**Hand-over after the visit: recliner drive**

The customer is a recliner brand that sells online. They need a track-type linear actuator: it keeps its length while a carriage travels along it and moves the chair. Plan for 100,000 a year.

**Work**
- 3,000 N, push and pull, 2 minutes on and 18 off.
- 10 mm/s without load.
- Carriage centre 157 mm from the rear pin when closed, then 307 mm of stroke. A few millimetres of scatter at the ends does no harm.
- It holds 3,000 N with the power off.

**Room and mass**
- At most 580 mm long, 90 mm high and 150 mm across, leads and handset plug aside.
- At most 2.5 kg.

**What it meets in the chair**
- Rear: a steel lug, 25 x 5 mm, with a 10 mm pin.
- Carriage: a fork, 70 mm between its arms. Each arm has an 8 mm pin in the middle and two 5 mm pegs, 46.5 mm apart, all on one line and 15 mm long.
- Supply: a 29 V DC adapter, limited to 5 A. Its lead takes a two-pin DIN plug with one flat and one round pin.
- Handset: a five-pin DIN 41524 plug, 180 degrees. The handset reverses the supply and shorts the drive's two wires at rest.
- One coming frame needs the supply lead to leave towards the front instead of the rear. Keep that possible.

**Home and parcel**
- Dry rooms, with lint and crumbs. Nothing thicker than 5 mm, a child's finger included, may reach the moving drive parts along the track.
- The drive ships fitted in the chair, by parcel. Nothing may work loose, and the chair may not creep open in its carton.
- A dead drive now brings back a whole chair. The owner must be able to swap it at home without opening it.

The designer's answer:

Positions run along the track from the rear pin. Heights count from the drive screw's axis.

## What the chair asks of the drive

The main load is 3,000 N in both directions, running or held. A second case is the carriage coasting past its end with the load pushing it along. The third is the parcel, where nobody has plugged in a handset to brake the motor.

The tightest size is the closed distance. A 66 mm carriage centred at 157 mm has its rear face at 124 mm. I keep 14 mm free for coasting, so the whole gearbox must end at 110 mm.

## Fitting a drive into 110 mm

**1. The motor lies across the track.** An in-line motor would keep the drive slim. But the rear wall ends at 16.8 mm, a 66 mm motor and a 12 mm thrust bearing follow, and 15 mm is left for the reduction, coupling and front wall. A crosswise motor with a worm needs only the wheel's 26 mm hub along the screw. It makes the drive 135.5 mm across, which the chair allows.

**2. Pin, screw and carriage holes share one height.** Push and pull then run straight from chair to chair, with no lever that would bend the track.

## A screw that pushes, pulls and holds

**3. A single-start Tr16 x 4 screw in C45 steel.** Pushing at full reach, 359 mm stands free between bush and nut. With an 11.5 mm root it buckles at π² x 210,000 x 858 / 359² = 13.8 kN. A Tr12 x 3, with an 8.5 mm root, would buckle at 4.1 kN, too near 3,000 N for a slender screw in plastic bearings.

**4. A 4 mm lead and a 24:1 worm.** At a greased friction of 0.08:
- Screw: 3,000 N x 7 mm x 0.175 = 3.7 N m, or 3.9 N m with bearing losses.
- Motor: 3.9 / (24 x 0.64) = 0.25 N m. The chosen motor gives 0.33 N m at 5 A.
- Speed: 3,600 rpm / 24 x 4 mm = 10 mm/s.

An 8 mm lead with the same worm would need about 0.39 N m, more than the adapter allows.

**5. Holding comes from friction and the motor.** The screw locks itself from a friction of about 0.09. At 0.04 the load sends about 31 N mm back to the motor, so the motor is bought with at least 40 N mm of holding torque. That works in the carton too. The handset's short circuit is a reserve.

**6. An acetal wheel on a steel worm.** The wheel is 39.5 mm across and clears the top wall by 1.5 mm. Its teeth carry 3.9 N m / 18.2 mm = 210 N. They are 0.45 mm thicker than half a pitch, and the steel thread is thinner to suit, because acetal is the weaker partner.

**7. One 6301 ball bearing takes thrust both ways.** Under pull, the M6 retaining screw carries 3,000 N / 20 mm² = 150 MPa, against a proof stress of 830 MPa for class 10.9, of which a button head may use about 80%. Its tightening torque is still to be set, so that the inner ring stays clamped under that load. The outer ring presses on a 4 mm plastic wall at about 10 MPa. Stringers above and below the seat tie that wall to the clevis. An acetal bush ahead of the wheel takes its share of the tooth forces.

## A track that guides and covers

**8. An extruded aluminium rail, 30 x 37 mm, with 2 mm walls.** It stops the carriage turning with the screw and houses the limit switches. A folded steel channel of 1.5 mm would add about 0.26 kg and use up the mass limit. It would also lack the ledges and screw channels that the extrusion includes.

**9. Nut and carriage are one acetal moulding.** The 45 mm nut runs inside the rail, at about 3.4 MPa on its thread. Two 3.7 mm fins rise through the rail's slot to a roof that joins the outer sides. On each side, 1,500 N on an 8 mm pin, 14 mm deep, gives 13 MPa.

**10. A PVC strip lies between the fins.** The slot is 16.8 mm wide and the strip 8 mm, so 4.4 mm stays open on each side. Both ends are hooked, so that it cannot be pulled off, though the play at the hooks may let its middle lift.

## Stopping before the ends

**11. Two microswitches on the rail's floor, each bridged by a diode.** An open switch stops the travel, and its diode lets the carriage back away. The carriage's 20 degree ramp opens them (1.3 − 0.6) / tan 20° = 1.9 mm before the stroke's end, and an unloaded carriage coasts about that far. The ramp hangs on a springy leaf, because the plunger has only 1.4 mm of travel.

**12. Hard stops stand behind the switches.** The gearbox's face is 14 mm beyond the closed end, and the end cap 5.5 mm beyond the open end.

## Plugs outside, wires inside

**13. The owner handles only two connectors.** A small board in the cover carries the handset socket, a 5 A fuse, surge protection and three headers; fuse and surge protection are not drawn. A rib from the other shell backs it when the handset is pushed in. Wires to the switches run along the rail's floor.

**14. Two equal cable ports.** The lead leaves at the lower rear. A plug shuts the front port, which takes the same strain relief.

## Making 100,000 a year

- **Gearbox shells, end cap:** PA6-GF30, injection moulded. The shells part through the screw's axis, so rail, bearing and screw can be laid in. Ribs and bosses are drafted.
- **Carriage:** acetal, moulded with slides for the rail's passage and the nut's bore, then threaded.
- **Front bush:** acetal, moulded with a short bearing land.
- **Worm wheel:** acetal blank, moulded, broached, then hobbed on that bore.
- **Switch carrier:** ABS, moulded; windows under the hooks form the barbs without slides.
- **Motor cover, blanking plug:** PP, moulded.
- **Rail:** 6063-T6, extruded, sawn, notched and anodised.
- **Cover strip:** PVC, extruded, cut and nicked.
- **Lead screw:** turned, threaded, with two flats milled.
- **Board:** FR4, etched and soldered.
- **Bought:** motor with worm shaft, bearing, bronze tip bush, switches, diodes, connectors, cord set and screws.

## Putting it together

1. Snap the switches onto their carrier and solder diodes and wires.
2. Press the wheel onto the screw. Add shim, bearing, washer and retaining screw.
3. Slide carrier and carriage onto the rail together, with the ramp between the switches. Add the front bush, grease the screw and turn it into the nut.
4. Slide in the strip, snap on the end cap and drive its two screws.
5. Screw the motor to the gearbox body and snap on its cover.
6. Lay the rail unit into the body, rolling the wheel along the worm.
7. Seat the strain relief and blanking plug, and grease the mesh.
8. Fit tip bush and board to the cover, plug in the wires on their service loops, and close it with seven screws.
9. Run to both switches; test current and holding.

The owner draws the rear pin, frees the fork and pulls two plugs. A workshop can open the seven screws.

## Check against the brief

- **3,000 N push and pull:** the motor reaches it by calculation at a friction of 0.08; the thrust bearing is to be tested. At 0.11 the 5 A limit leaves about 2,940 N, which misses the need, so a grease must be chosen and proven to stay at about 0.10 or less over the drive's life. The strength of the wheel's teeth at 210 N and of the plastic thrust wall, both warm and under lasting load, has yet to be worked out.
- **2 minutes in 20:** to be tested. The mesh loses an estimated 22 W at full load.
- **10 mm/s without load:** met by calculation.
- **157 mm closed, 307 mm stroke:** met in normal use, missed when a full load pushes the carriage at low friction. An early switch and a braking load can cost about 3 mm at an end. A full load pushing the carriage, with friction of 0.05 or less, can carry it onto the end cap, or an estimated 12 mm past the closed end; this is to be tested. That is more than a few millimetres, so before release the motor must be made to brake when a limit switch opens. Changeover switches could short it, each through a second diode. A third wire must then find room along the rail, and the contacts must be tried at the braking current.
- **Holding without power:** met by calculation, 31 against 40 N mm. Vibration is to be tested.
- **Room:** met, at 524 mm long (limit 580), 78.5 mm high (90) and 135.5 mm across (150).
- **2.5 kg:** met, at an estimated 2.25 kg.
- **Lug, pins, fork and plugs:** met. The 5 mm lug has a 6 mm slot and its pin a 10.2 mm hole; the fork's pins and pegs have 8.2 and 5.6 mm holes, 16 mm deep. The fork has 1 mm on each side.
- **Front lead exit:** met for the port. The lead's inner wires must then be longer, and their route is to be tried.
- **Nothing over 5 mm reaches the drive:** missed. The gap is 4.4 mm with the strip centred, but 16.8 − 8 = 8.8 mm once a child's finger pushes it aside; with the strip lifted at mid-length it is still to be tested. Before release, fins, slot and strip must be changed together so that no gap over 5 mm can open: the two 3.7 mm fins alone need 7.4 mm, and a strip pushed aside leaves all of it on one side. A 5 mm slot would need no strip, but it takes only a single fin of about 4 mm, and the screw's 3.7 N m alone would bend that at 3,700 / (66 x 4² / 6) = 21 MPa. How the nut is then kept from turning has to be worked out. The model still has the old fins, slot and strip, and still lacks the braking at the limit switches. Lint and small crumbs can still fall through, and their effect on the screw is to be tested too.
- **Parcel:** to be tested.
- **Swap at home:** met on the drive's side. The chair's fork must open far enough to free its pins, which sit 14 mm deep; the customer has yet to be asked whether it does.

The thrust bearing is the main compromise. 3,000 N is above the usual axial advice for a 6301, about 1,000 N or a quarter of its static rating for a bore this small, though below that rating itself. The bearing's maker must approve this load before release, or the seat must be redrawn for a double-row angular contact bearing, which is wider. It turns at no more than 150 rpm and rests nine tenths of the time; a life test must confirm it.

design.py (build123d, millimetres) builds the pieces and their assembly, and ends with product, the parts list, where each made piece names the folder of its shop programs. Its other words: bodies: what moves as one, the first standing still; joins: how the copies of a body hold; joints: a tree, each at 0 in the pose drawn; couples: gears, screws, belts and cables; followers: pushed along until they touch; cables: drawn only; order: each copy with the way it comes from, and how far; show: about six seconds of the product at work; stands: false if it is held, hung or bolted down; mounted: what a wall, door or bench holds; part_of: the larger machine; carries: the load of its use; yearly: how many are made in a year; spec: the ratings, loads, sizes and flows of such a product; lead: screwed in along its way; drives: what moves each axis; tools: tool points with their payload. Part 1 of 2:

FILE: design.py
"""Track-type linear actuator for recliners: 29 V, 3000 N, 157 mm closed, 307 mm stroke.

x runs along the rail from the rear pin, heights count from the lead screw's axis, the cover faces -y.
Shells and motor are drawn as (x, height, depth), round pieces along their own z.
"""

import functools
import math

from build123d import *


# ---- Travel
CLOSED, STROKE = 157, 307
OVERRUN = 5.5  # from the stroke's far end to the end cap: room for the motor to coast
SLIDER_AT = 288
AXIS_HEIGHT = 97
DRAFT = 0.6  # ribs, bosses and cores

# ---- Gearbox shells
BOX_REAR, BOX_FRONT, BOX_TOP, BOX_BOTTOM = 14, 110, 24, -54.5
REAR_CHAMFER = (BOX_REAR, -33), (30, BOX_BOTTOM)
FRONT_CHAMFER = (94.5, BOX_BOTTOM), (BOX_FRONT, -27.5)
BOX_CORNERS = [((BOX_REAR, BOX_TOP), 9), *((p, 7) for p in REAR_CHAMFER + FRONT_CHAMFER), ((BOX_FRONT, BOX_TOP), 5.5)]
HALF_DEPTH, SHELL_DRAFT, EDGE_R = 31, 1.5, 2
WALL, RIB, INSIDE_R = 2.8, 2, 0.8
FLOOR = HALF_DEPTH - WALL
LIP_T, LIP_H, LIP_PLAY = 1.3, 1.5, 0.15
SEAM_W, SEAM_D = 0.4, 0.6
CLEVIS_R, CLEVIS_CENTRE, CLEVIS_T, CLEVIS_SLOT = 16.5, 1.5, 24, 6
SLOT_END, SLOT_WALL = 13.2, 1.3  # takes the chair's 25 x 5 lug
PIN_HOLE = 10.2  # for the chair's 10 mm clevis pin
CHEEK_RIM, CHEEK_CORE, CHEEK_CORE_TO = 3.2, 5.5, 11.2
SHALLOW, DEEP = 23, 18  # depth of the screw seats from the joint
KEY_XS, TOP_ROW, LOW_ROW = (72, 97), 17.5, -27.2
COVER_SCREWS = [(36.5, TOP_ROW, SHALLOW), (36.5, -16.5, SHALLOW), (27.5, -31.7, SHALLOW),
                *((x, TOP_ROW, DEEP) for x in KEY_XS), (84, LOW_ROW, DEEP), (101.5, LOW_ROW, DEEP)]
WELL_D, WELL_DRAFT, WELL_BOSS, WELL_BLEND = 10, 3, 14, 0.6
PILLAR_D, SCREW_CLEAR, SCREW_PILOT = 8.6, 4.6, 3.4
SPIGOT_PILLARS, PILLAR_SPIGOT, PILLAR_PLAY = [COVER_SCREWS[k][:2] for k in (1, 5)], 5.8, 0.12  # locate the cover on both sides of the worm
PRY_H, PRY_L, PRY_DEEP = 2.5, 13, 1.1  # slot at the seam, under the rail
SOCKET_AT = (64, -38.4)
SOCKET_WELL, SOCKET_WELL_END, COLLAR_D, COLLAR_LOW, COLLAR_HIGH = 18.2, 22, 23.2, 0.8, 3
COLLAR_GAP, NOTCH_ANGLE, NOTCH_W = 12, 62, 2.2
PIP_AT, PIP_D, PIP_H = (SOCKET_AT[0], -21.2), 3.4, 0.8
SMALL_WELL_AT, SMALL_WELL_D, SMALL_WELL_DEEP = (69.3, -5), 3.6, 7
PORT_W, PORT_HALF = 8, 4  # cable ports in the joint
LEAD_PORT_ALONG = 18
CRADLE_RIBS, CRADLE_RIB, THRUST_WALL = (-8, 0, 8), 3, 4  # round the bearing's outer ring
STRINGER, STRINGER_ROOT, SEAT_CORNER = (18, 22.4), 14, 0.5  # ties that pass the seat uncut and carry the pull to the cheeks
RAIL_RIB_X, BUTTRESSES = 84, (-12.5, 4.5)
SOCKET_PLAY, GRIP, GRIP_D, GRIP_FROM, GRIP_XS = 0.2, 0.04, 1.4, 8.5, (68, 107.9)  # the rail's socket and its crush ribs
CORNER_CORE = (104.5, 106.7)  # cores the corner under the rail
GUARD_X, GUARD = 56.4, (-29.5, -20)  # wall between the worm and the wires
BACK_POCKETS = [(29.5, 16.2, 6.4, 8.4), (21, 18.1, 6, 4.6), (21, 9.7, 6, 4.6), (29.5, 8.6, 6.4, 3)]  # x, height, length, width
BACK_HOLE, BACK_HOLE_D, BACK_BOSS, BACK_DEEP = (21, 13.9), 3, 6.2, 8

# ---- Rail: the profile is drawn at its least size, and may be 0.3 wider and higher
RAIL_W, RAIL_TOP, RAIL_BOTTOM, RAIL_R = 30, 14.5, -22.5, 2
RAIL_H, RAIL_MID = RAIL_TOP - RAIL_BOTTOM, (RAIL_TOP + RAIL_BOTTOM) / 2
RAIL_WALL, RAIL_FROM = 2, 64.5
CHANNEL_AT, CHANNEL_D, CHANNEL_R, CHANNEL_SLIT = (11.4, 9.5), 2.8, 3, 1.5  # screw channels
LEDGE_Y, LEDGE_Z, LEDGE_T = 11.2, -12.2, 1.8
KEY_FLOOR, KEY_W = 12.4, 8.5  # locking recesses
STRIP_W, STRIP_TOP, STRIP_H, STRIP_WALL = 8, 14.4, 3.5, 1.3
STRIP_FLOAT, STRIP_TAB = 0.8, 5  # on each side of the front key, for the cut and for warmth; what lies behind that key
NICK_DEEP, NICK_W, NICK_PLAY = 0.8, 3, 0.2  # nicks across the strip, for the front key and the cap's tooth

# ---- Slider
SLIDER_L, SLIDER_HALF, SLIDER_TOP, SLIDER_BOTTOM, SLIDER_R = 66, 34, 22.4, -26.2, 5.5
SLIDER_PLAY, SLIDER_CORE = 0.2, 18  # clearance on the rail and floor of the pockets
GUSSET_OUTER, GUSSET_INNER, GUSSET_FOOT = -19, -22.3, 20
FIELD_HALF, FIELD_DEEP, SLIDER_EDGE = 12.8, 0.7, 1.2
MID_HOLE, MID_RING, MID_BOSS = 8.2, 13.5, 16
SIDE_HOLE, SIDE_RING, SIDE_BOSS, SIDE_PITCH = 5.6, 9.8, 12, 46.5
GRID_INNER, GRID_OUTER = (1.9, 5.4), (7.8, 12)
GRID_COLUMNS, END_COLUMN = ((1.4, 11.6), (14.4, 20.8)), (23.6, 30.2)
EDGE_COLUMNS = ((-5.1, 5.1), (7.8, 17.9), (20.6, 30.2))
TOP_POCKETS, LOW_POCKETS = (16.4, 20.4), -16.2
ROOF_FLOOR, ROOF_END, ROOF_STEP, ROOF_WEB = 18, 28.6, 18, 1.3  # over the rail the top pockets narrow, so that the roof bears the fins
NUT_R, NUT_L, NUT_RELIEF = 10.5, 45, 17
FIN_Y, FIN_T, FIN_R = 6.2, 3.7, 1.2
CAM_BACK, CAM_FOOT, CAM_FLAT, CAM_END, CAM_ANGLE = 9.2, -16.5, 13, 18.5, 20  # switch cam
CAM_TOP, LEAF_L, LEAF_T, LEAF_R = -14, 28, 1.3, 0.6  # the cam hangs on a leaf, which gives way when a plunger is fully in

# ---- End cap
CAP_FROM = CLOSED + STROKE + SLIDER_L / 2 + OVERRUN
CAP_L, CAP_SKIRT, CAP_RIM, CAP_R = 6.5, 1.5, 3, 4
CAP_BORE, CAP_SUNK, CAP_HOLE, CAP_BOSS, CAP_REACH = 7.6, 2.6, 3.9, 15, 5
TONGUE_HALF, TONGUE_T, TONGUE_REACH, TONGUE_ROOT = 2.2, 1.2, 9, 11.4  # leaf that lifts the cover strip onto the tooth
CAP_FLOOR = CAP_L - WALL
RAIL_TO = CAP_FROM + CAP_SKIRT

# ---- Lead screw Tr16 x 4, ISO 2904, and its bearing
SCREW_D, SCREW_ROOT, LEAD, FLANK = 16, 11.5, 4, 30
SCREW_GAP, NUT_GAP, NUT_MINOR, NUT_MAJOR = 1.4, 1.6, 12, 16.5  # width at the grooves' floors
BEARING_D, BEARING_OD, BEARING_W, BEARING_X = 12, 37, 12, 20  # 6301
INNER_RING, OUTER_RING = 19.5, 30
SHIM_OD, SHIM_T, WASHER_OD, WASHER_T, RETAINER_FLANGE = 18, 1, 18, 1.6, 13.6
SCREW_FROM = BEARING_X + 0.5
SHOULDER_X = BEARING_X + BEARING_W + SHIM_T
FLATS, FLATS_TO, WHEEL_PRESS = 12.5, 59, 0.08
RELIEF_D, THREAD_FROM, THREAD_TO = 11.3, BOX_FRONT - 2, 484  # the nut runs on until the slider meets the gearbox
RELIEF_FROM = THREAD_FROM - 2 * LEAD
TAIL_D, SCREW_TO, CENTRE_D = 10, RAIL_TO + 1, 3.5
END_THREAD, END_PILOT, END_TAPPED, END_DRILLED = 6, 5, 16, 20
RUN_PLAY = 0.25  # plastic bores on steel
FLANGE_T, BUSH_R, BUSH_LAND, BUSH_FIN_L, BUSH_RIB = 2.5, 11.3, 10, 15, 5.6  # front bush
BUSH_TO = BOX_FRONT - 3  # clear of the nut when the slider lies against the gearbox
WIRE_NOTCH_W, WIRE_NOTCH_TOP = 24, -15

# ---- Worm stage 24:1
MODULE, TEETH, PRESSURE, BACKLASH = 1.5, 24, 20, 0.2
THICKER, ROOT_R = 0.45, 0.5  # the acetal teeth are thicker than half a pitch, the steel thread thinner
WORM_AT = (47, -23)
WORM_D, WORM_L, WORM_CHAMFER = 9.5, 22, 1.25  # rolled on the motor's shaft
HELIX = math.degrees(math.asin(MODULE / WORM_D))
WORM_LEAD = math.pi * MODULE / math.cos(math.radians(HELIX))
WORM_OD, WORM_ROOT = WORM_D + 2 * MODULE, WORM_D - 2.5 * MODULE
WORM_GAP = WORM_LEAD / 2 + THICKER + BACKLASH - 2.5 * MODULE * math.tan(math.radians(PRESSURE))
WHEEL_D = TEETH * WORM_LEAD / math.pi
WHEEL_OD = WHEEL_D + 2 * MODULE
WHEEL_W, WHEEL_WEB, RIM_BORE, HUB_D, HUB_FLATS = 11, 3, 26.6, 21.6, 18.6
WEB_R, BROACH_STOCK = 0.6, 0.1
WHEEL_ROOM = 1  # between the teeth's tips and the tip bush's boss
TIP_D, TIP_BUSH_OD, TIP_BUSH_L, TIP_BUSH_AT, TIP_BOSS = 5, 9, 8, 11.5, 14
TIP_PLAY = 0.3  # takes up what the two mouldings are off: the bush steadies the worm only when tooth forces bend it
CRUSH_D, CRUSH_RIB, CRUSH_L = 8.92, 0.8, 5  # over the six ribs that grip the tip bush

# ---- Motor and its housing
MOTOR_D, MOTOR_CAN, MOTOR_CONE, MOTOR_L, MOTOR_TAIL = 52, 51, 61, 66, 15
MOTOR_BOSS, MOTOR_SHAFT, MOTOR_SCREW_R = 15, 10, 18
ARMATURE_D, ARMATURE = 34, (-16, -48)
MOTOR_TABS, TAB_L = [(14.5, -5.5), (14.5, -12.5)], 9
TAB_W, TAB_T, TAB_EYE = 4.8, 0.8, 7.4  # solder tabs of the motor's leads
LEAD_WINDOW = (10.5, 20.5, -14.5, -3.5)  # in the body's floor; it passes the plug of these leads
SLEEVE_R, SLEEVE_BORE_R, SLEEVE_L = 30.5, 26.5, 36
SPIGOT_R, SPIGOT_L, BEAD_AT, BEAD_W, BEAD_H = 28.5, 6, 3, 1.8, 0.5
BEADS, BEAD_ARC, LEVER_NOTCH, LEVER_ANGLE = 3, 30, (6, 1.2), -20  # snap beads, and the notch for a screwdriver
DOME_WALL = 2
DOME = [(30.2, 0), (30, 18), (22.5, 19), (10.5, 30), (10, 34.5)]  # radius, length

# ---- Limit switches
SWITCH_L, SWITCH_H, SWITCH_T, SWITCH_FOOT = 19.8, 10.2, 6.4, 2.9  # subminiature V4 case
SWITCH_HOLES, SWITCH_HOLE, PLUNGER_X, PLUNGER_D, PLUNGER_FREE, PLUNGER_TRAVEL = 9.5, 2.35, -2.5, 2, 9.1, 1.4
TAG_X, TAG_L, TAG_W, TAG_T, TAG_EYE = 8, 6.4, 3.2, 0.5, -7.1
SWITCH_Y, SWITCH_PAD, PRESSED, CAM_RISE = -1.5, 0.4, 1.3, 1.6  # pressed at the stroke's end and at the ramp's crest
HOOK_T, HOOK_W, HOOK_Y, HOOK_BARB, HOOK_HEAD, HOOK_PLAY = 0.9, 3, -1.4, 0.4, 0.7, 0.2  # snap hooks over the switches
# A switch opens when pressed 0.6 +-0.3, ahead of the stroke's end, and the slider coasts on to rest.
# The crest opens the latest switch after all plays; the cam's leaf takes up what passes the plunger's travel.
TRIP = CAM_FLAT + (CAM_RISE - PRESSED) / math.tan(math.radians(CAM_ANGLE)) + 0.3  # the round tip meets the ramp 0.3 early
SWITCH_XS = CLOSED - TRIP - PLUNGER_X, CLOSED + STROKE + TRIP - PLUNGER_X
CAM_FACE = SWITCH_Y + PLUNGER_FREE - CAM_RISE
CARRIER_T, CARRIER_SIDE, CARRIER_PLAY, CARRIER_FLOAT = 1.5, 1.3, 0.2, 0.5
DATUM_PITCH, DATUM_L, DATUM_H = 24, 4, 3  # pads behind each switch that lean on the rail's wall
CARRIER_FROM, CARRIER_Z = RAIL_FROM + CARRIER_FLOAT, RAIL_BOTTOM + RAIL_WALL
SWITCH_Z = CARRIER_Z + CARRIER_T + SWITCH_PAD
WIRE_D, WIRE_Y, BEND_R = 1.8, 10.7, 5.5  # 0.75 mm2
CLIP_GAP, CLIP_PITCH, CLIP_XS = 1.55, 56, (76, 116, 172)  # posts that pinch the wires against the carrier's sides
DIODE_D, DIODE_L, DIODE_LEAD = 5.4, 7.5, 1.2  # DO-201

# ---- Junction board, about the socket's centre; its y points down
BOARD_X, BOARD_Y, BOARD_T, BOARD_R, BOARD_DEPTH = (-29, 28), (-6.4, 12), 1.6, 2, 11
BOARD_HOLES, BOARD_HOLE, POST_D, POST_PILOT = [(-25, 3), (24, 3)], 3.2, 6.6, 2.45
VH_PITCH, VH_DRILL, VH_HIGH, VH_WALL, VH_CATCH = 3.96, 1.7, 16.5, 9.4, 7  # JST VH headers and plugs
SUPPLY_HEADER, LIMIT_HEADER, MOTOR_HEADER = (-17.5, 2.8, 3), (14.5, -1.7, 2), (14.5, 7.3, 2)  # x, y, poles
BACKING_X, BACKING_FROM = -2.7, 0.2  # the body's rib behind the socket
SOCKET_D, SOCKET_L = 17.2, 15
DIN_ANGLES, DIN_CIRCLE, DIN_SHELL = (-90, -45, 0, 45, 90), 7, (11.6, 13.6)  # DIN 41524, 5 pins over 180 degrees
DIN_TAIL_R, DIN_DRILL = 4.5, 1.3

# ---- Supply lead and blanking plug
LEAD_D, PLUG_X, PLUG_L, PLUG_H, PLUG_W = 4, 78, 30.5, 10, 15
BLADE_L, BLADE_W, BLADE_T, ROUND_PIN, PIN_SPACING = 9, 4.5, 1.5, 1.6, 4.7  # DIN 41529 type
BLANK_L, BLANK_H, BLANK_HALF = 16, 4, 6
RELIEF_OUT, RELIEF_IN, CORE_D = 4.5, 5, 1.5

BASE = (Align.CENTER, Align.CENTER, Align.MIN)
HANG = (Align.CENTER, Align.CENTER, Align.MAX)


def slope(length, angle=DRAFT):
    return length * math.tan(math.radians(angle))


def patch(u0, u1, v0, v1, radius=0):
    """A rectangle between two pairs of limits."""
    with BuildSketch() as sketch:
        with Locations(((u0 + u1) / 2, (v0 + v1) / 2)):
            Rectangle(abs(u1 - u0), abs(v1 - v0))
        if radius:
            fillet(sketch.vertices(), radius)
    return sketch.sketch


def disc(u, v, d):
    with BuildSketch() as sketch:
        with Locations((u, v)):
            Circle(d / 2)
    return sketch.sketch


def drafted(sketch, start, end, angle=DRAFT, plane=Plane.XY):
    """The sketch laid at start and drawn to end, narrowing on its way."""
    with BuildPart() as prism:
        with BuildSketch(plane.offset(start)):
            add(sketch)
        extrude(amount=end - start, taper=angle)
    return prism.part


def turned(profile):
    """A solid of revolution about z from (radius, z) corners."""
    with BuildPart() as solid:
        with BuildSketch(Plane.XZ):
            Polygon(*profile, align=None)
        revolve(axis=Axis.Z)
    return solid.part


def thread_groove(floor_r, mouth_r, floor_w, angle, lead):
    """One right-hand turn of a trapezoidal groove, from z = 0 on +x."""
    mouth_w = floor_w + 2 * slope(abs(mouth_r - floor_r), angle / 2)
    with BuildPart() as groove:
        with BuildLine() as path:
            Helix(lead, lead, floor_r)
        with BuildSketch(Plane.XZ):
            Polygon((floor_r, -floor_w / 2), (mouth_r, -mouth_w / 2), (mouth_r, mouth_w / 2), (floor_r, floor_w / 2), align=None)
        sweep(path=path.line, is_frenet=True)
    return groove.part


# ======== Gearbox shells

def port_place(chamfer_ends, along=None):
    """A cable port on a chamfer: its x runs along the wall, its y inward."""
    a, b = map(Vector, chamfer_ends)
    way = (b - a).normalized()
    at = (a + b) / 2 if along is None else a + way * along
    return Location(at, (0, 0, math.degrees(math.atan2(way.Y, way.X))))


LEAD_PORT, SPARE_PORT = port_place(REAR_CHAMFER, LEAD_PORT_ALONG), port_place(FRONT_CHAMFER)


def box_outline(inset=0):
    with BuildSketch() as outline:
        Polygon(*(corner for corner, _ in BOX_CORNERS), align=None)
        for corner, radius in BOX_CORNERS:
            fillet(outline.vertices().sort_by_distance((*corner, 0))[0], radius)
        if inset:
            offset(amount=-inset)
    return outline.sketch


def joint_band(outer, inner, start, end):
    """A band that follows the wall, between two insets."""
    with BuildPart() as band:
        with BuildSketch(Plane.XY.offset(start)):
            add(box_outline(outer))
            add(box_outline(inner), mode=Mode.SUBTRACT)
        extrude(amount=end - start)
    return band.part


def clevis_outline(radius, to):
    with BuildSketch() as outline:
        add(disc(CLEVIS_CENTRE, 0, 2 * radius))
        add(patch(CLEVIS_CENTRE, to, -radius, radius))
        add(patch(to, 2 * CLEVIS_R, -CLEVIS_R - 1, CLEVIS_R + 1), mode=Mode.SUBTRACT)
    return outline.sketch


def clevis_slot():
    return drafted(patch(-3 * CLEVIS_R, SLOT_END, -CLEVIS_R - 4, CLEVIS_R + 4), -1, CLEVIS_SLOT / 2, 3)


@functools.cache
def shell_skin():
    """The outside that both shells share: the box and one cheek of the clevis."""
    with BuildPart() as cheek:
        add(drafted(clevis_outline(CLEVIS_R, BOX_REAR + WALL), 0, CLEVIS_T / 2, 1))
        fillet(cheek.edges().group_by(Axis.Z)[-1], 1)
        add(clevis_slot(), mode=Mode.SUBTRACT)
        add(turned([(0, 0), (PIN_HOLE / 2, 0), (PIN_HOLE / 2, CLEVIS_T / 2 - 0.5), (PIN_HOLE / 2 + 0.5, CLEVIS_T / 2), (0, CLEVIS_T / 2)]), mode=Mode.SUBTRACT)
    with BuildPart() as skin:
        add(drafted(box_outline(), 0, HALF_DEPTH, SHELL_DRAFT))
        fillet(skin.edges().group_by(Axis.Z)[-1], EDGE_R)
        add(cheek.part)
    return skin.part


def cheek_cores():
    """Pockets between the spokes of a cheek, open to the slot."""
    with BuildSketch() as pockets:
        add(clevis_outline(CLEVIS_R - CHEEK_RIM, CHEEK_CORE_TO))
        Circle(PIN_HOLE / 2 + CHEEK_RIM, mode=Mode.SUBTRACT)
        for angle in (60, 120, 180):
            Rectangle(3 * CLEVIS_R, RIB + 0.4, rotation=angle, mode=Mode.SUBTRACT)
    return [drafted(face, CLEVIS_SLOT / 2 - 0.5, CLEVIS_SLOT / 2 + CHEEK_CORE, 1) for face in pockets.faces()]


def rib(x0, x1, h0, h1, top=0):
    return drafted(patch(x0, x1, h0, h1), FLOOR + 0.5, top - (0 if top else 0.5))


def rail_key(x):
    """A square screw pillar that hangs from the top wall into one of the rail's recesses."""
    return rib(x - KEY_W / 2 - 0.05, x + KEY_W / 2 + 0.05, KEY_FLOOR - 0.05, BOX_TOP)


@functools.cache
def shell_room():
    """The inside that both shells share: what ribs and screw pillars leave free."""
    bearing_front, half = BEARING_X + BEARING_W, (RIB + 0.4) / 2
    with BuildPart() as room:
        add(drafted(box_outline(WALL), 0, FLOOR, SHELL_DRAFT))
        fillet(room.edges().group_by(Axis.Z)[-1], INSIDE_R)
        # Cradle of the thrust bearing: the wall ahead of it is tied to the cheeks by two stringers
        for height in CRADLE_RIBS:
            add(rib(BOX_REAR, bearing_front + 1, height - CRADLE_RIB / 2, height + CRADLE_RIB / 2), mode=Mode.SUBTRACT)
        for way in (1, -1):
            add(rib(BOX_REAR, bearing_front + THRUST_WALL, way * STRINGER[0], way * STRINGER[1]), mode=Mode.SUBTRACT)
            add(rib(BOX_REAR, BEARING_X - 0.2, way * STRINGER_ROOT, way * (STRINGER[0] + 1)), mode=Mode.SUBTRACT)
            add(rib(BOX_REAR, BEARING_X + 1, way * STRINGER_ROOT, way * (STRINGER_ROOT + 2 * half)), mode=Mode.SUBTRACT)
        add(rib(BEARING_X + BEARING_W / 2 - half, BEARING_X + BEARING_W / 2 + half, -STRINGER[0] - 1, BOX_TOP), mode=Mode.SUBTRACT)
        add(rib(bearing_front - 1, bearing_front + THRUST_WALL, -STRINGER[1], BOX_TOP), mode=Mode.SUBTRACT)
        # Socket of the rail, and the stop behind the front bush
        add(rib(RAIL_RIB_X - half, RAIL_RIB_X + half, RAIL_BOTTOM - 3, BOX_TOP), mode=Mode.SUBTRACT)
        add(rib(RAIL_FROM, BOX_FRONT, RAIL_BOTTOM - 3, RAIL_BOTTOM + 0.5), mode=Mode.SUBTRACT)
        add(rib(RAIL_FROM - FLANGE_T - 1, BOX_FRONT, RAIL_MID - half, RAIL_MID + half, RAIL_W / 2), mode=Mode.SUBTRACT)
        add(rib(RAIL_FROM - FLANGE_T - 2 * half, RAIL_FROM - FLANGE_T + 0.1, RAIL_BOTTOM + 1, BOX_TOP, BUSH_R + 1), mode=Mode.SUBTRACT)
        for height in BUTTRESSES:
            add(rib(RAIL_FROM - FLANGE_T - 1, RAIL_RIB_X, height - half, height + half, RAIL_W / 2), mode=Mode.SUBTRACT)
        add(rib(GUARD_X - RIB / 2, GUARD_X + RIB / 2, *GUARD), mode=Mode.SUBTRACT)  # keeps the wires off the worm
        # Screw pillars; those of the top row join the wall, and two of them key the rail
        for x, height, _ in COVER_SCREWS:
            if x in KEY_XS:
                add(rail_key(x), mode=Mode.SUBTRACT)
                continue
            add(drafted(disc(x, height, PILLAR_D), FLOOR + 0.5, -0.5), mode=Mode.SUBTRACT)
            if height == TOP_ROW:
                add(rib(x - WALL, x + WALL, height, BOX_TOP), mode=Mode.SUBTRACT)
        add(rib(COVER_SCREWS[-1][0], BOX_FRONT, LOW_ROW - PILLAR_D / 2 - 0.4, RAIL_BOTTOM - 2), mode=Mode.SUBTRACT)  # ties the front pillar to its corner
        add(drafted(patch(*CORNER_CORE, RAIL_BOTTOM - 2.7, RAIL_BOTTOM + 2), 0, FLOOR - 1))
    return room.part


def shell_seats():
    """What the bearing, its retainer, the rail, the cover strip and the cable ports take out of both shells."""
    seat_r, ring_r, hub_r = BEARING_OD / 2, OUTER_RING / 2, HUB_D / 2 + 1
    back, rear, front = BOX_REAR + WALL + 0.6, BEARING_X - 0.03, BEARING_X + BEARING_W + 0.03
    bearing = Rot(0, 90, 0) * turned([(0, back), (ring_r - 2, back), (ring_r, rear), (seat_r - SEAT_CORNER, rear), (seat_r, rear + SEAT_CORNER),
                                      (seat_r, front - SEAT_CORNER), (seat_r - SEAT_CORNER, front), (hub_r, front), (hub_r, front + 2 * WALL), (0, front + 2 * WALL)])
    retainer = drafted(patch(SLOT_END + SLOT_WALL, BEARING_X - 1, -WASHER_OD / 2, WASHER_OD / 2), -LIP_H - 1, RETAINER_FLANGE / 2 + 0.4, 1)
    lean = slope(RAIL_W / 2 + LIP_H + 1)
    play, depth = SOCKET_PLAY + lean, RAIL_W / 2 + SOCKET_PLAY
    with BuildPart() as rail:
        add(drafted(patch(RAIL_FROM - FLANGE_T - lean, BOX_FRONT + 2, RAIL_BOTTOM - play, RAIL_TOP + play), -LIP_H - 1, depth))
        for x in KEY_XS:
            add(rail_key(x), mode=Mode.SUBTRACT)
    strip = drafted(patch(KEY_XS[1] - KEY_W, KEY_XS[1] + KEY_W, KEY_FLOOR - 1, STRIP_TOP - NICK_DEEP + 0.12), -LIP_H - 1, STRIP_W / 2 + 0.4)
    window = drafted(patch(-PORT_W / 2, PORT_W / 2, -1, WALL + 1), -LIP_H - 1, PORT_HALF, 1)
    return [bearing, retainer, rail.part, strip, LEAD_PORT * window, SPARE_PORT * window]


def rail_grips():
    """Crush ribs above and below the rail and pips on its side, at both ends of the socket; the cover screws flatten them."""
    r, floor, (rear, front) = GRIP_D / 2, RAIL_W / 2 + SOCKET_PLAY + 0.5, GRIP_XS
    ridge = turned([(0, GRIP_FROM), (r / 3, GRIP_FROM), (r, GRIP_FROM + 1.5), (r, floor), (0, floor)])
    pip = turned([(0, RAIL_W / 2 - GRIP), (r, RAIL_W / 2 - GRIP), (r, floor), (0, floor)])
    return [*(Pos(x, RAIL_TOP - GRIP + r) * ridge for x in (RAIL_RIB_X, front)), *(Pos(x, RAIL_BOTTOM + GRIP - r) * ridge for x in (rear, front)),
            *(Pos(x, height) * pip for x in GRIP_XS for height in BUTTRESSES)]


def screw_well(seat):
    """A tapered well with a blended mouth."""
    r = WELL_D / 2
    with BuildPart() as well:
        with BuildSketch(Plane.XZ) as section:
            Polygon((0, seat), (r - slope(HALF_DEPTH - seat, WELL_DRAFT), seat), (r, HALF_DEPTH), (r + 1, HALF_DEPTH + 0.1), (0, HALF_DEPTH + 0.1), align=None)
            fillet(section.vertices().sort_by_distance((r, HALF_DEPTH, 0))[0], WELL_BLEND)
        revolve(axis=Axis.Z)
    return well.part


@functools.cache
def cover_skin():
    """The cover's outside: screw wells, the socket's notched collar, its marker and a small blind well."""
    with BuildSketch() as ring:
        Circle(COLLAR_D / 2 - 0.1)
        Rectangle(2 * COLLAR_D, COLLAR_GAP, mode=Mode.SUBTRACT)
    with BuildPart() as collar:
        for arc in ring.faces():
            add(drafted(arc, HALF_DEPTH, HALF_DEPTH + COLLAR_HIGH, 2))
        with Locations((0, 0, HALF_DEPTH + COLLAR_HIGH / 2)):
            for angle in (NOTCH_ANGLE, -NOTCH_ANGLE):
                Box(COLLAR_D, NOTCH_W, COLLAR_HIGH, rotation=(0, 0, angle), align=(Align.MIN, Align.CENTER, Align.MIN), mode=Mode.SUBTRACT)
        add(drafted(disc(0, 0, COLLAR_D), HALF_DEPTH - 1, HALF_DEPTH + COLLAR_LOW, 1))
    with BuildPart() as pip:
        Cylinder(PIP_D / 2, PIP_H, align=BASE)
        fillet(pip.edges().group_by(Axis.Z)[-1], PIP_H - 0.1)
    with BuildPart() as skin:
        add(shell_skin())
        with Locations(SOCKET_AT):
            add(collar.part)
        with Locations((*PIP_AT, HALF_DEPTH)):
            add(pip.part)
        add(drafted(disc(*SOCKET_AT, SOCKET_WELL), HALF_DEPTH + COLLAR_HIGH, SOCKET_WELL_END, 1.5), mode=Mode.SUBTRACT)
        add(drafted(disc(*SMALL_WELL_AT, SMALL_WELL_D), HALF_DEPTH, HALF_DEPTH - SMALL_WELL_DEEP, 1.5), mode=Mode.SUBTRACT)
        for x, height, seat in COVER_SCREWS:
            add(Pos(x, height) * screw_well(seat), mode=Mode.SUBTRACT)
    return skin.part


def on_board(x, y):
    return SOCKET_AT[0] + x, SOCKET_AT[1] - y


def make_gearbox_cover():
    with BuildPart() as room:
        add(shell_room())
        for x, height, seat in COVER_SCREWS:
            add(drafted(disc(x, height, WELL_BOSS), FLOOR + 0.5, seat - WALL, WELL_DRAFT), mode=Mode.SUBTRACT)
        add(drafted(disc(*SOCKET_AT, SOCKET_WELL + 4.4), FLOOR + 0.5, SOCKET_WELL_END, 1.5), mode=Mode.SUBTRACT)
        add(drafted(disc(*SMALL_WELL_AT, SMALL_WELL_D + 2 * RIB), FLOOR + 0.5, HALF_DEPTH - SMALL_WELL_DEEP - RIB, 1.5), mode=Mode.SUBTRACT)
        add(drafted(disc(*WORM_AT, TIP_BOSS), FLOOR + 0.5, TIP_BUSH_AT, 1), mode=Mode.SUBTRACT)
        add(rib(WORM_AT[0], GUARD_X, WORM_AT[1] - RIB / 2, WORM_AT[1] + RIB / 2, TIP_BUSH_AT + 1), mode=Mode.SUBTRACT)
        for hole in BOARD_HOLES:
            add(drafted(disc(*on_board(*hole), POST_D), FLOOR + 0.5, BOARD_DEPTH), mode=Mode.SUBTRACT)
        with Locations((WORM_AT[0], 0)):  # the tip bush's boss is hollowed where the wheel passes
            Cylinder(WHEEL_OD / 2 + WHEEL_ROOM, WHEEL_W, rotation=(0, 90, 0))
    with BuildPart() as seam:
        add(joint_band(-1, SEAM_D, 0, SEAM_W))
        add(drafted(clevis_outline(CLEVIS_R, BOX_REAR + WALL), 0, 1, 1), mode=Mode.SUBTRACT)
    bush_r, bush_end = TIP_BUSH_OD / 2 + 0.08, TIP_BUSH_AT + TIP_BUSH_L
    with BuildPart() as cover:
        add(cover_skin())
        add(room.part, mode=Mode.SUBTRACT)
        add(shell_seats() + cheek_cores(), mode=Mode.SUBTRACT)
        add(rail_grips())
        add(joint_band(WALL - LIP_T - LIP_PLAY, WALL + LIP_PLAY, 0, LIP_H + LIP_PLAY), mode=Mode.SUBTRACT)  # rebate for the body's lip
        add(seam.part, mode=Mode.SUBTRACT)
        for x, height, seat in COVER_SCREWS:
            add(drafted(disc(x, height, SCREW_CLEAR), 0, seat), mode=Mode.SUBTRACT)
        with Locations(*SPIGOT_PILLARS):  # seats of the body's spigots
            seat_r = PILLAR_SPIGOT / 2 + PILLAR_PLAY
            add(turned([(0, 0), (seat_r + 0.3, 0), (seat_r, 0.3), (seat_r, LIP_H + LIP_PLAY), (0, LIP_H + LIP_PLAY)]), mode=Mode.SUBTRACT)
        for hole in BOARD_HOLES:
            add(drafted(disc(*on_board(*hole), POST_PILOT), BOARD_DEPTH, FLOOR), mode=Mode.SUBTRACT)
        with Locations(WORM_AT):  # seat of the worm's tip bush
            add(turned([(0, TIP_BUSH_AT), (bush_r + 0.5, TIP_BUSH_AT), (bush_r, TIP_BUSH_AT + 0.5), (bush_r, bush_end), (bush_r - 1, bush_end),
                        (bush_r - 1.2, FLOOR), (0, FLOOR)]), mode=Mode.SUBTRACT)
        with BuildSketch(Plane.XY.offset(bush_end)):  # its crush ribs
            with Locations(WORM_AT), PolarLocations((CRUSH_D + CRUSH_RIB) / 2, 6, 30):
                Circle(CRUSH_RIB / 2)
        extrude(amount=-CRUSH_L)
    return cover.part


@functools.cache
def body_skin():
    """The body's outside, drawn like the cover's: the motor's sleeve with its snap groove, and cored pockets."""
    shoulder, rim = HALF_DEPTH + SLEEVE_L, HALF_DEPTH + SLEEVE_L + SPIGOT_L
    groove = shoulder + BEAD_AT
    with BuildSketch() as pockets:
        for x, height, long, wide in BACK_POCKETS:
            add(patch(x - long / 2, x + long / 2, height - wide / 2, height + wide / 2, 0.6))
        add(box_outline(WALL + 0.5), mode=Mode.INTERSECT)
        add(disc(*BACK_HOLE, BACK_BOSS), mode=Mode.SUBTRACT)
    with BuildPart() as skin:
        add(shell_skin())
        with Locations(WORM_AT):
            add(turned([(0, FLOOR), (SLEEVE_R, FLOOR), (SLEEVE_R - slope(SLEEVE_L + WALL), shoulder), (SPIGOT_R + 0.05, shoulder),
                        (SPIGOT_R, groove - BEAD_W / 2), (SPIGOT_R - BEAD_H, groove - BEAD_W / 2 + BEAD_H), (SPIGOT_R - BEAD_H, groove + BEAD_W / 2 - BEAD_H),
                        (SPIGOT_R, groove + BEAD_W / 2), (SPIGOT_R - BEAD_H, rim), (SLEEVE_BORE_R + slope(rim - HALF_DEPTH), rim),
                        (SLEEVE_BORE_R, HALF_DEPTH), (0, HALF_DEPTH)]))
        for pocket in pockets.faces():
            add(drafted(pocket, HALF_DEPTH, HALF_DEPTH - BACK_DEEP, 1), mode=Mode.SUBTRACT)
        add(drafted(disc(*BACK_HOLE, BACK_HOLE_D), HALF_DEPTH, HALF_DEPTH - BACK_DEEP, 1), mode=Mode.SUBTRACT)
    return skin.part


MOTOR_SCREWS = [(WORM_AT[0], WORM_AT[1] + way * MOTOR_SCREW_R) for way in (1, -1)]


def make_gearbox_body():
    (backing_x, backing_top), half = on_board(BACKING_X, BACKING_FROM), (RIB + 0.4) / 2
    with BuildPart() as room:
        add(shell_room())
        add(rib(backing_x - half, backing_x + half, BOX_BOTTOM, backing_top), mode=Mode.SUBTRACT)
        add(rib(BOX_REAR, BEARING_X + BEARING_W + 1, CRADLE_RIBS[-1] - WALL, BOX_TOP, HALF_DEPTH - BACK_DEEP - WALL), mode=Mode.SUBTRACT)
    with BuildPart() as body:
        add(body_skin())
        add(room.part, mode=Mode.SUBTRACT)
        add(joint_band(WALL - LIP_T, WALL, -LIP_H, 0))
        # The rib rises into the cover and backs the board against the handset's plug
        add(rib(backing_x - half, backing_x + half, SOCKET_AT[1] - BOARD_Y[1], backing_top, BOARD_T + 0.1 - BOARD_DEPTH))
        add(shell_seats() + cheek_cores(), mode=Mode.SUBTRACT)
        add(rail_grips())
        add(drafted(patch(BOX_FRONT - PRY_DEEP, BOX_FRONT + 2, RAIL_BOTTOM - PRY_H, RAIL_BOTTOM + 1), -1, PRY_L), mode=Mode.SUBTRACT)
        with Locations(*SPIGOT_PILLARS):
            Cylinder(PILLAR_SPIGOT / 2, LIP_H, align=HANG)
        for x, height, _ in COVER_SCREWS:
            mouth = -LIP_H * ((x, height) in SPIGOT_PILLARS)
            add(drafted(disc(x, height, SCREW_PILOT), mouth, FLOOR), mode=Mode.SUBTRACT)
            with Locations((x, height, mouth)):
                Cone(SCREW_PILOT / 2 + 0.5, SCREW_PILOT / 2 - 0.1, 0.6, align=BASE, mode=Mode.SUBTRACT)
        with BuildSketch(Plane.XY.offset(FLOOR)):  # the motor's pilot, screws and terminals
            with Locations(*MOTOR_SCREWS):
                Circle(4.5 / 2)
            with Locations(WORM_AT):
                Circle(MOTOR_BOSS / 2 + 0.03)
                add(patch(*LEAD_WINDOW, 1))
        extrude(amount=WALL, mode=Mode.SUBTRACT)
        mirror(about=Plane.XY, mode=Mode.REPLACE)
    return body.part


@functools.cache
def dome(wall=0):
    """The motor cover's outside, or the room inside it."""
    corners = [(r - wall, z - wall * (k > 0)) for k, (r, z) in enumerate(DOME)]
    with BuildPart() as solid:
        with BuildSketch(Plane.XZ) as section:
            Polygon((0, 0), *corners, (0, corners[-1][1]), align=None)
            for k, radius in ((1, 6 - wall), (3, 1 + wall), (4, 2.4 - wall)):
                fillet(section.vertices().sort_by_distance((*corners[k], 0))[0], radius)
        revolve(axis=Axis.Z)
    return solid.part


def make_motor_cover():
    lap, low, high = SPIGOT_R + 0.1, BEAD_AT - BEAD_W / 2, BEAD_AT + BEAD_W / 2
    with BuildPart() as bead:  # 45 degrees on both faces, so that it goes on and off by hand
        with BuildSketch(Plane.XZ):
            Polygon((lap + 0.3, low - 0.3), (lap - BEAD_H, low + BEAD_H), (lap - BEAD_H, high - BEAD_H), (lap + 0.3, high + 0.3), align=None)
        revolve(axis=Axis.Z, revolution_arc=BEAD_ARC)
    with BuildPart() as cover:
        add(dome())
        add(dome(DOME_WALL), mode=Mode.SUBTRACT)
        add(turned([(0, 0), (lap + 0.2, 0), (lap + 0.02, low / 2), (lap - 0.05, SPIGOT_L + 0.2), (lap - 1, SPIGOT_L + 2), (0, SPIGOT_L + 2)]), mode=Mode.SUBTRACT)
        with PolarLocations(0, BEADS, LEVER_ANGLE + BEAD_ARC):
            add(bead.part)
        with PolarLocations(lap, 1, LEVER_ANGLE):
            Box(4 * DOME_WALL, *LEVER_NOTCH, align=BASE, mode=Mode.SUBTRACT)
    return cover.part


def make_blanking_plug():
    """Shuts the spare cable port: a cap outside, two legs through the wall, a plate inside."""
    inner = WALL + 0.25
    with BuildPart() as plug:
        add(drafted(patch(-BLANK_L / 2, BLANK_L / 2, -BLANK_H, 0, 0.8), 0, BLANK_HALF, 1))
        add(drafted(patch(-PORT_W / 2 - 2, PORT_W / 2 + 2, inner, inner + RIB), 0, BLANK_HALF - 0.5, 1))
        for way in (1, -1):
            add(drafted(patch(way * (PORT_W / 2 - 0.15), way * (PORT_W / 2 - 2.2), -1, inner + 1), 0, PORT_HALF - 0.05, 1))
        mirror(about=Plane.XY)
    return plug.part


# ======== Rail and what runs in it

def rail_section():
    inner, (cy, cz) = RAIL_W / 2 - RAIL_WALL, CHANNEL_AT
    with BuildSketch() as section:
        add(patch(-RAIL_W / 2, RAIL_W / 2, RAIL_BOTTOM, RAIL_TOP, RAIL_R))
        add(patch(-inner, inner, CARRIER_Z, cz, 0.5), mode=Mode.SUBTRACT)
        add(patch(CHANNEL_R - cy, cy - CHANNEL_R, 0, RAIL_TOP + 1), mode=Mode.SUBTRACT)
        for way in (1, -1):  # ledges over the switch carrier, and screw channels
            add(patch(way * LEDGE_Y, way * (inner + 1), LEDGE_Z, LEDGE_Z + LEDGE_T, 0.5))
            with Locations((way * cy, cz)):
                Circle(CHANNEL_R)
                Circle(CHANNEL_D / 2, mode=Mode.SUBTRACT)
                Rectangle(2 * CHANNEL_R, CHANNEL_SLIT, rotation=math.degrees(math.atan2(-cz, -way * cy)), align=(Align.MIN, Align.CENTER), mode=Mode.SUBTRACT)
        fillet(section.vertices().group_by(Axis.Y)[-1].sort_by_distance((0, RAIL_TOP, 0))[:2], 1)
    return section.sketch


def make_rail():
    with BuildPart() as rail:
        with BuildSketch(Plane.YZ):
            add(rail_section())
        extrude(amount=RAIL_TO - RAIL_FROM)
        with BuildSketch(Plane.XZ):  # locking recesses for the shells' keys
            with Locations(*[(x - RAIL_FROM, 0) for x in KEY_XS]):
                add(patch(-KEY_W / 2, KEY_W / 2, KEY_FLOOR, RAIL_TOP + 1))
        extrude(amount=RAIL_W, both=True, mode=Mode.SUBTRACT)
    return rail.part


KEY_NICK = KEY_W - 2 * slope(FLOOR) + 2 * STRIP_FLOAT
STRIP_FROM = KEY_XS[1] - KEY_NICK / 2 - STRIP_TAB
STRIP_L = CAP_FROM + CAP_FLOOR - NICK_PLAY - STRIP_FROM
NICKS = [(STRIP_TAB, KEY_NICK), (RAIL_TO + NICK_PLAY - NICK_W - STRIP_FROM, NICK_W)]  # start, width


def strip_section():
    with BuildSketch() as section:
        add(patch(-STRIP_W / 2, STRIP_W / 2, STRIP_TOP - STRIP_H, STRIP_TOP))
        fillet(section.vertices().group_by(Axis.Y)[-1], 1.5)
        add(patch(STRIP_WALL - STRIP_W / 2, STRIP_W / 2 - STRIP_WALL, 0, STRIP_TOP - STRIP_WALL, 0.7), mode=Mode.SUBTRACT)
    return section.sketch


def make_cover_strip():
    """Guards the lead screw along the rail's slot; the slider's fins pass on both sides."""
    with BuildPart() as strip:
        with BuildSketch(Plane.YZ):
            add(strip_section())
        extrude(amount=STRIP_L)
        with BuildSketch(Plane.XZ):
            for start, width in NICKS:
                add(patch(start, start + width, STRIP_TOP - NICK_DEEP, STRIP_TOP + 1))
        extrude(amount=STRIP_W, both=True, mode=Mode.SUBTRACT)
    return strip.part


def slider_passage():
    """The rail's way through the slider, tightest in the middle."""
    play = SLIDER_PLAY + slope(SLIDER_L / 2)
    mouth = patch(-RAIL_W / 2 - play, RAIL_W / 2 + play, RAIL_BOTTOM - play, RAIL_TOP + play, RAIL_R)
    return [drafted(mouth, way * SLIDER_L / 2, 0, plane=Plane.YZ) for way in (1, -1)]


def slider_pockets():
    """The grid of one side face, as (sketch, floor)."""
    with BuildSketch() as grid:
        for sx in (1, -1):
            for sz in (1, -1):
                for x0, x1 in GRID_COLUMNS:
                    for z0, z1 in (GRID_INNER, GRID_OUTER):
                        add(patch(sx * x0, sx * x1, sz * z0, sz * z1, 0.5))
                add(patch(sx * END_COLUMN[0], sx * END_COLUMN[1], sz * GRID_INNER[0], sz * GRID_OUTER[1], 0.5))
        Circle(MID_BOSS / 2, mode=Mode.SUBTRACT)
        with GridLocations(SIDE_PITCH, 0, 2, 1):
            Circle(SIDE_BOSS / 2, mode=Mode.SUBTRACT)
    pockets = [(face, SLIDER_CORE) for face in grid.faces()]
    pockets += [(disc(x, 0, d + slope(SLIDER_HALF - SLIDER_CORE)), SLIDER_CORE) for x, d in ((0, MID_HOLE), (SIDE_PITCH / 2, SIDE_HOLE), (-SIDE_PITCH / 2, SIDE_HOLE))]
    for x0, x1 in (*EDGE_COLUMNS, *((-a, -b) for a, b in EDGE_COLUMNS[1:])):
        pockets += [(patch(x0, x1, *TOP_POCKETS, 0.6), ROOF_STEP), (patch(x0, x1, SLIDER_BOTTOM - 3, LOW_POCKETS, 0.6), SLIDER_CORE + 0.2),
                    (patch(max(x0, -ROOF_END), min(x1, ROOF_END), ROOF_FLOOR, TOP_POCKETS[1], 0.6), ROOF_WEB)]
    return pockets


def nut_bore():
    """The nut's drafted minor diameter and lead-in, from the slider's rear face."""
    mouth = NUT_MINOR / 2 + slope(NUT_L)
    return turned([(0, 0), (mouth + 0.8, 0), (mouth, 0.8), (NUT_MINOR / 2, NUT_L), (0, NUT_L)]).rotate(Axis.Z, 40)

@functools.cache
def slider_blank():
    """The slider as moulded, before its nut is threaded."""
    half = SLIDER_L / 2
    with BuildPart() as side:
        with BuildSketch(Plane.YZ) as section:
            Polygon((0, SLIDER_TOP), (-SLIDER_HALF, SLIDER_TOP - slope(SLIDER_HALF)), (-SLIDER_HALF, GUSSET_OUTER), (-GUSSET_FOOT, GUSSET_INNER),
                    (-SLIDER_CORE, SLIDER_BOTTOM + slope(SLIDER_CORE)), (0, SLIDER_BOTTOM), align=None)
            for corner, radius in (((-SLIDER_HALF, SLIDER_TOP), SLIDER_R), ((-SLIDER_HALF, GUSSET_OUTER), 3), ((-GUSSET_FOOT, GUSSET_INNER), 1.5), ((-SLIDER_CORE, SLIDER_BOTTOM), 2)):
                fillet(section.vertices().sort_by_distance((*corner, 0))[0], radius)
        extrude(amount=half, both=True)
        ends = side.edges().group_by(Axis.X)
        fillet([edge for edge in ends[0] + ends[-1] if edge.center().Y < -1], SLIDER_EDGE)
        with BuildSketch(Plane.XZ.offset(SLIDER_HALF)):  # the sunk field, with a raised ring round each hole
            Rectangle(SLIDER_L, 2 * FIELD_HALF)
            Circle(MID_RING / 2, mode=Mode.SUBTRACT)
            with GridLocations(SIDE_PITCH, 0, 2, 1):
                Circle(SIDE_RING / 2, mode=Mode.SUBTRACT)
        extrude(amount=-FIELD_DEEP, mode=Mode.SUBTRACT)
        add([drafted(sketch, SLIDER_HALF, floor, plane=Plane.XZ) for sketch, floor in slider_pockets()], mode=Mode.SUBTRACT)
        mirror(about=Plane.XZ)
    with BuildPart() as nut:  # nut, fins and switch cam
        add(drafted(disc(0, 0, 2 * NUT_R), 0, half, plane=Plane.YZ))
        for way in (1, -1):
            add(drafted(patch(way * (FIN_Y - FIN_T / 2), way * (FIN_Y + FIN_T / 2), 6, RAIL_TOP + 1.2), 0, half, plane=Plane.YZ))
        add(drafted(patch(CAM_BACK - LEAF_T, CAM_BACK, CAM_FOOT, -4), 0, LEAF_L / 2, plane=Plane.YZ))
        leaf_root = Vector(LEAF_L / 4, CAM_BACK - LEAF_T, -math.sqrt(NUT_R ** 2 - (CAM_BACK - LEAF_T) ** 2))
        fillet(nut.edges().sort_by_distance(leaf_root)[0], LEAF_R)
        cam = [(0, CAM_FACE - slope(CAM_FLAT)), (CAM_FLAT, CAM_FACE), (CAM_END, CAM_FACE + slope(CAM_END - CAM_FLAT, CAM_ANGLE))]
        loft([Plane.YZ.offset(x) * patch(face, CAM_BACK - slope(x), CAM_FOOT + slope(x), CAM_TOP - slope(x)) for x, face in cam], ruled=True)
        mirror(about=Plane.YZ)
    with BuildPart() as slider:
        add(side.part)
        add(slider_passage(), mode=Mode.SUBTRACT)
        add(nut.part)
        roof = RAIL_TOP + SLIDER_PLAY + slope(half / 2)
        fillet([edge for edge in slider.edges() if abs(edge.center().Z - roof) < 0.05 and abs(abs(edge.center().Y) - FIN_Y) < FIN_T], FIN_R)
        add(Location((-half, 0, 0), (0, 90, 0)) * nut_bore(), mode=Mode.SUBTRACT)
        add(drafted(disc(0, 0, NUT_RELIEF + 2 * slope(SLIDER_L - NUT_L)), half, NUT_L - half, plane=Plane.YZ), mode=Mode.SUBTRACT)
    return slider.part


NUT_PHASE = (THREAD_FROM + LEAD / 2 - (SLIDER_AT - SLIDER_L / 2)) % LEAD  # first groove, from the slider's rear face


def make_slider():
    groove = thread_groove(NUT_MAJOR / 2, NUT_MINOR / 2 - 0.3, NUT_GAP, FLANK, LEAD)
    with BuildPart() as thread:
        Cylinder(NUT_RELIEF / 2 + 0.5, NUT_L, rotation=(0, 0, 40), align=BASE)
        add(nut_bore(), mode=Mode.SUBTRACT)
        with Locations(*[(0, 0, NUT_PHASE + k * LEAD) for k in range(-2, NUT_L // LEAD + 1)]):
            add(groove, mode=Mode.SUBTRACT)
    with BuildPart() as slider:
        add(slider_blank())
        with Locations(Location((-SLIDER_L / 2, 0, 0), (0, 90, 0))):
            Cylinder(NUT_RELIEF / 2 + 0.5, NUT_L, rotation=(0, 0, 40), align=BASE, mode=Mode.SUBTRACT)
            add(thread.part)
    return slider.part


def cap_coring():
    """Where the end cap's plate is cored from inside; the cover strip ends in the upright part."""
    with BuildSketch() as coring:
        add(patch(RAIL_WALL - RAIL_W / 2, RAIL_W / 2 - RAIL_WALL, CARRIER_Z + CARRIER_T, CHANNEL_AT[1] - CAP_BORE / 2 - RIB, RAIL_R))
        add(patch(-STRIP_W / 2 - 0.5, STRIP_W / 2 + 0.5, 0, RAIL_TOP + 0.05, 0.5))
    return coring.sketch


def cap_window():
    """The opening through the plate that frees the tooth's holding face and the tongue's back."""
    tip, tooth, roof = STRIP_TOP - STRIP_WALL, STRIP_TOP - NICK_DEEP + 0.05, RAIL_TOP + 0.1
    with BuildPart() as window:
        with BuildSketch(Plane.XZ):
            Polygon((CAP_L, TONGUE_ROOT - 0.1), (CAP_L, roof + 0.1), (CAP_SKIRT, roof), (CAP_SKIRT, tooth), (-TONGUE_REACH, tip + 0.3), (-TONGUE_REACH, tip),
                    (CAP_FLOOR, TONGUE_ROOT), align=None)
        extrude(amount=TONGUE_HALF, both=True)
    return window.part


def make_end_cap():
    rim_w, play = RAIL_W / 2 + CAP_RIM, 0.15
    with BuildPart() as cap:
        add(drafted(patch(-rim_w, rim_w, RAIL_BOTTOM - CAP_RIM, RAIL_TOP + CAP_RIM, CAP_R), 0, CAP_L, 1.5, Plane.YZ))
        fillet(cap.edges().group_by(Axis.X)[-1], 1.5)
        add(drafted(patch(-RAIL_W / 2 - play, RAIL_W / 2 + play, RAIL_BOTTOM - play, RAIL_TOP + play, RAIL_R), 0, CAP_SKIRT, 1, Plane.YZ), mode=Mode.SUBTRACT)
        add(drafted(cap_coring(), CAP_SKIRT, CAP_FLOOR, 0, Plane.YZ), mode=Mode.SUBTRACT)
        # Journal of the lead screw, and the cover strip's catch: a sprung tongue under a tooth
        add(drafted(disc(0, 0, CAP_BOSS), CAP_FLOOR, -CAP_REACH, 1, Plane.YZ))
        tongue = [(CAP_FLOOR, TONGUE_HALF, TONGUE_ROOT), (-TONGUE_REACH, TONGUE_HALF - 0.3, STRIP_TOP - STRIP_WALL)]
        loft([Plane.YZ.offset(x) * patch(-half, half, top - TONGUE_T, top) for x, half, top in tongue], ruled=True)
        with BuildSketch(Plane.XZ):
            Polygon((0, RAIL_TOP + 1), (0, STRIP_TOP), (NICK_DEEP, STRIP_TOP - NICK_DEEP), (CAP_SKIRT, STRIP_TOP - NICK_DEEP), (CAP_SKIRT, RAIL_TOP + 1), align=None)
        extrude(amount=TONGUE_HALF, both=True)
        add(cap_window(), mode=Mode.SUBTRACT)
        bore = (TAIL_D + RUN_PLAY) / 2
        add(Rot(0, 90, 0) * turned([(0, -CAP_REACH), (bore + 0.7, -CAP_REACH), (bore + slope(CAP_REACH + CAP_FLOOR), 0.6 - CAP_REACH), (bore, CAP_FLOOR), (0, CAP_FLOOR)]),
            mode=Mode.SUBTRACT)
        for way in (1, -1):  # sunk screws
            add(drafted(disc(way * CHANNEL_AT[0], CHANNEL_AT[1], CAP_BORE), CAP_L, CAP_L - CAP_SUNK, 2, Plane.YZ), mode=Mode.SUBTRACT)
            add(drafted(disc(way * CHANNEL_AT[0], CHANNEL_AT[1], CAP_HOLE), CAP_L, CAP_SKIRT, 1, Plane.YZ), mode=Mode.SUBTRACT)
    return cap.part


def make_front_bush():
    """Bears the screw ahead of the wheel, stops the switch carrier and props the cover strip."""
    inner, length = RAIL_W / 2 - RAIL_WALL - 0.05, BUSH_TO - RAIL_FROM
    bore, land = (SCREW_D + RUN_PLAY) / 2, BUSH_LAND - FLANGE_T
    with BuildPart() as bush:
        with BuildSketch(Plane.YZ):
            add(patch(0.2 - RAIL_W / 2, RAIL_W / 2 - 0.2, RAIL_BOTTOM + 0.2, KEY_FLOOR - 0.1, RAIL_R))
            add(patch(-WIRE_NOTCH_W / 2, WIRE_NOTCH_W / 2, RAIL_BOTTOM - 3, WIRE_NOTCH_TOP, 1.5), mode=Mode.SUBTRACT)
        extrude(amount=-FLANGE_T)
        add(drafted(disc(0, 0, 2 * BUSH_R), 0, length, plane=Plane.YZ))
        add(drafted(patch(-BUSH_RIB / 2, BUSH_RIB / 2, BUSH_R - 3, KEY_FLOOR - 0.1), 0, length, plane=Plane.YZ))
        for z0 in (LEDGE_Z + LEDGE_T + 0.05, CHANNEL_AT[1] - CHANNEL_R - RIB - 0.05):  # fins that centre it in the rail
            add(drafted(patch(-inner, inner, z0, z0 + RIB), 0, BUSH_FIN_L, plane=Plane.YZ))
        add(Rot(0, 90, 0) * turned([(0, -FLANGE_T), (bore + 0.6, -FLANGE_T), (bore + slope(BUSH_LAND), 0.5 - FLANGE_T), (bore, land), (bore + 0.25, land + 1),
                                    (bore + 0.25 + slope(length - land), length), (0, length)]), mode=Mode.SUBTRACT)
    return bush.part


CLIPS = [*CLIP_XS[:-1], *range(CLIP_XS[-1], int(SWITCH_XS[1]), CLIP_PITCH)]
HOOKS = [Location((x - CARRIER_FROM + way * SWITCH_L / 2, SWITCH_Y + HOOK_Y, 0), (0, 0, 90 - 90 * way)) for x in SWITCH_XS for way in (1, -1)]
BARB_Z = CARRIER_T + SWITCH_PAD + SWITCH_T + HOOK_PLAY


def snap_hook():
    """A post at a switch's end, with a ramp on its head; the switch lies toward -x."""
    with BuildPart() as hook:
        add(drafted(patch(-HOOK_BARB - slope(BARB_Z - CARRIER_T), HOOK_T + 0.15, -HOOK_W / 2, HOOK_W / 2), CARRIER_T, BARB_Z + HOOK_HEAD))
        chamfer(hook.edges().group_by(Axis.Z)[-1].sort_by(Axis.X)[0], HOOK_HEAD - 0.15)
    return hook.part


def hook_window():
    """The opening through the carrier's floor that leaves a hook its barb."""
    return drafted(patch(-2.4, 0.05 + slope(BARB_Z), -HOOK_W / 2 - 0.2, HOOK_W / 2 + 0.2), 0, BARB_Z)


def make_switch_carrier():
    """Lies under the rail's ledges, sets the two switches to the stroke and holds their wires."""
    half, length, high = RAIL_W / 2 - RAIL_WALL - CARRIER_PLAY, RAIL_TO - CARRIER_FLOAT - CARRIER_FROM, LEDGE_Z - CARRIER_Z - CARRIER_PLAY
    lean, pin = slope(high), SWITCH_HOLE / 2 - 0.03
    with BuildPart() as carrier:
        with BuildSketch(Plane.YZ):
            Polygon((0, 0), (half - 0.5, 0), (half, 0.5), (half - lean, high), (half - CARRIER_SIDE + lean, high), (half - CARRIER_SIDE, CARRIER_T), (0, CARRIER_T), align=None)
            mirror(about=Plane.YZ)
        extrude(amount=length)
        add(drafted(patch(0, length, -2 * half, 2 * half), 0, high), mode=Mode.INTERSECT)
        for x in SWITCH_XS:
            with Locations((x - CARRIER_FROM, SWITCH_Y, CARRIER_T)):
                add(drafted(patch(-SWITCH_L / 2, SWITCH_L / 2, -SWITCH_FOOT, SWITCH_H - SWITCH_FOOT), 0, SWITCH_PAD))
                with GridLocations(SWITCH_HOLES, 0, 2, 1):
                    add(turned([(0, 0), (pin, 0), (pin, 3), (pin - 0.3, 3.6), (0, 3.6)]))
            with Locations((x - CARRIER_FROM, 0, 0)), GridLocations(DATUM_PITCH, 0, 2, 1):
                add(drafted(patch(-DATUM_L / 2, DATUM_L / 2, 0.02 - half - CARRIER_PLAY, 0.5 - half), 0.5, DATUM_H))
        with Locations(*HOOKS):
            add(snap_hook())
            add(hook_window(), mode=Mode.SUBTRACT)
        clip_y = half - CARRIER_SIDE - CLIP_GAP
        with Locations(*[(x - CARRIER_FROM, 0, CARRIER_T) for x in CLIPS]):
            for way in (1, -1):
                add(drafted(patch(-4, 4, way * clip_y, way * (clip_y - 1.1)), 0, WIRE_D + 0.1))
    return carrier.part


# ======== Drive

def screw_z(x):
    return x - SCREW_FROM


def make_lead_screw():
    r, relief, tail, seat = SCREW_D / 2, RELIEF_D / 2, TAIL_D / 2, BEARING_D / 2
    shoulder, start, end, tip = screw_z(SHOULDER_X), screw_z(THREAD_FROM), screw_z(THREAD_TO), screw_z(SCREW_TO)
    groove = thread_groove(SCREW_ROOT / 2, r + 0.3, SCREW_GAP, FLANK, LEAD)
    with BuildPart() as screw:
        add(turned([(0, END_DRILLED + slope(END_PILOT / 2, 20)), (END_PILOT / 2, END_DRILLED), (END_PILOT / 2, END_TAPPED), (END_THREAD / 2, END_TAPPED), (END_THREAD / 2, 0),
                    (seat - 0.5, 0), (seat, 0.5), (seat, shoulder), (r - 0.3, shoulder), (r, shoulder + 0.3),
                    (r, screw_z(RELIEF_FROM)), (relief, screw_z(RELIEF_FROM)), (relief, start), (r, start), (r, end - (r - tail)),
                    (tail, end), (tail, tip - 0.5), (tail - 0.5, tip), (CENTRE_D / 2, tip), (0, tip - slope(CENTRE_D / 2, 60))]).rotate(Axis.Z, 40))
        with BuildSketch(Plane.YZ):  # flats for the wheel, which seats on their shoulders
            for way in (1, -1):
                add(patch(way * FLATS / 2, way * SCREW_D, 0, screw_z(FLATS_TO)))
        extrude(amount=r, both=True, mode=Mode.SUBTRACT)
        with Locations(*[(0, 0, start + k * LEAD) for k in range(-1, (THREAD_TO - THREAD_FROM) // LEAD + 1)]):
            add(groove, mode=Mode.SUBTRACT)
    return screw.part


def double_d(d, flats):
    with BuildSketch() as outline:
        Circle(d / 2)
        Rectangle(2 * d, flats, mode=Mode.INTERSECT)
    return outline.sketch


HUB_REAR, HUB_FRONT = SHOULDER_X - WORM_AT[0], FLATS_TO - WORM_AT[0]


def wheel_bore():
    return double_d(SCREW_D - WHEEL_PRESS, FLATS - WHEEL_PRESS)
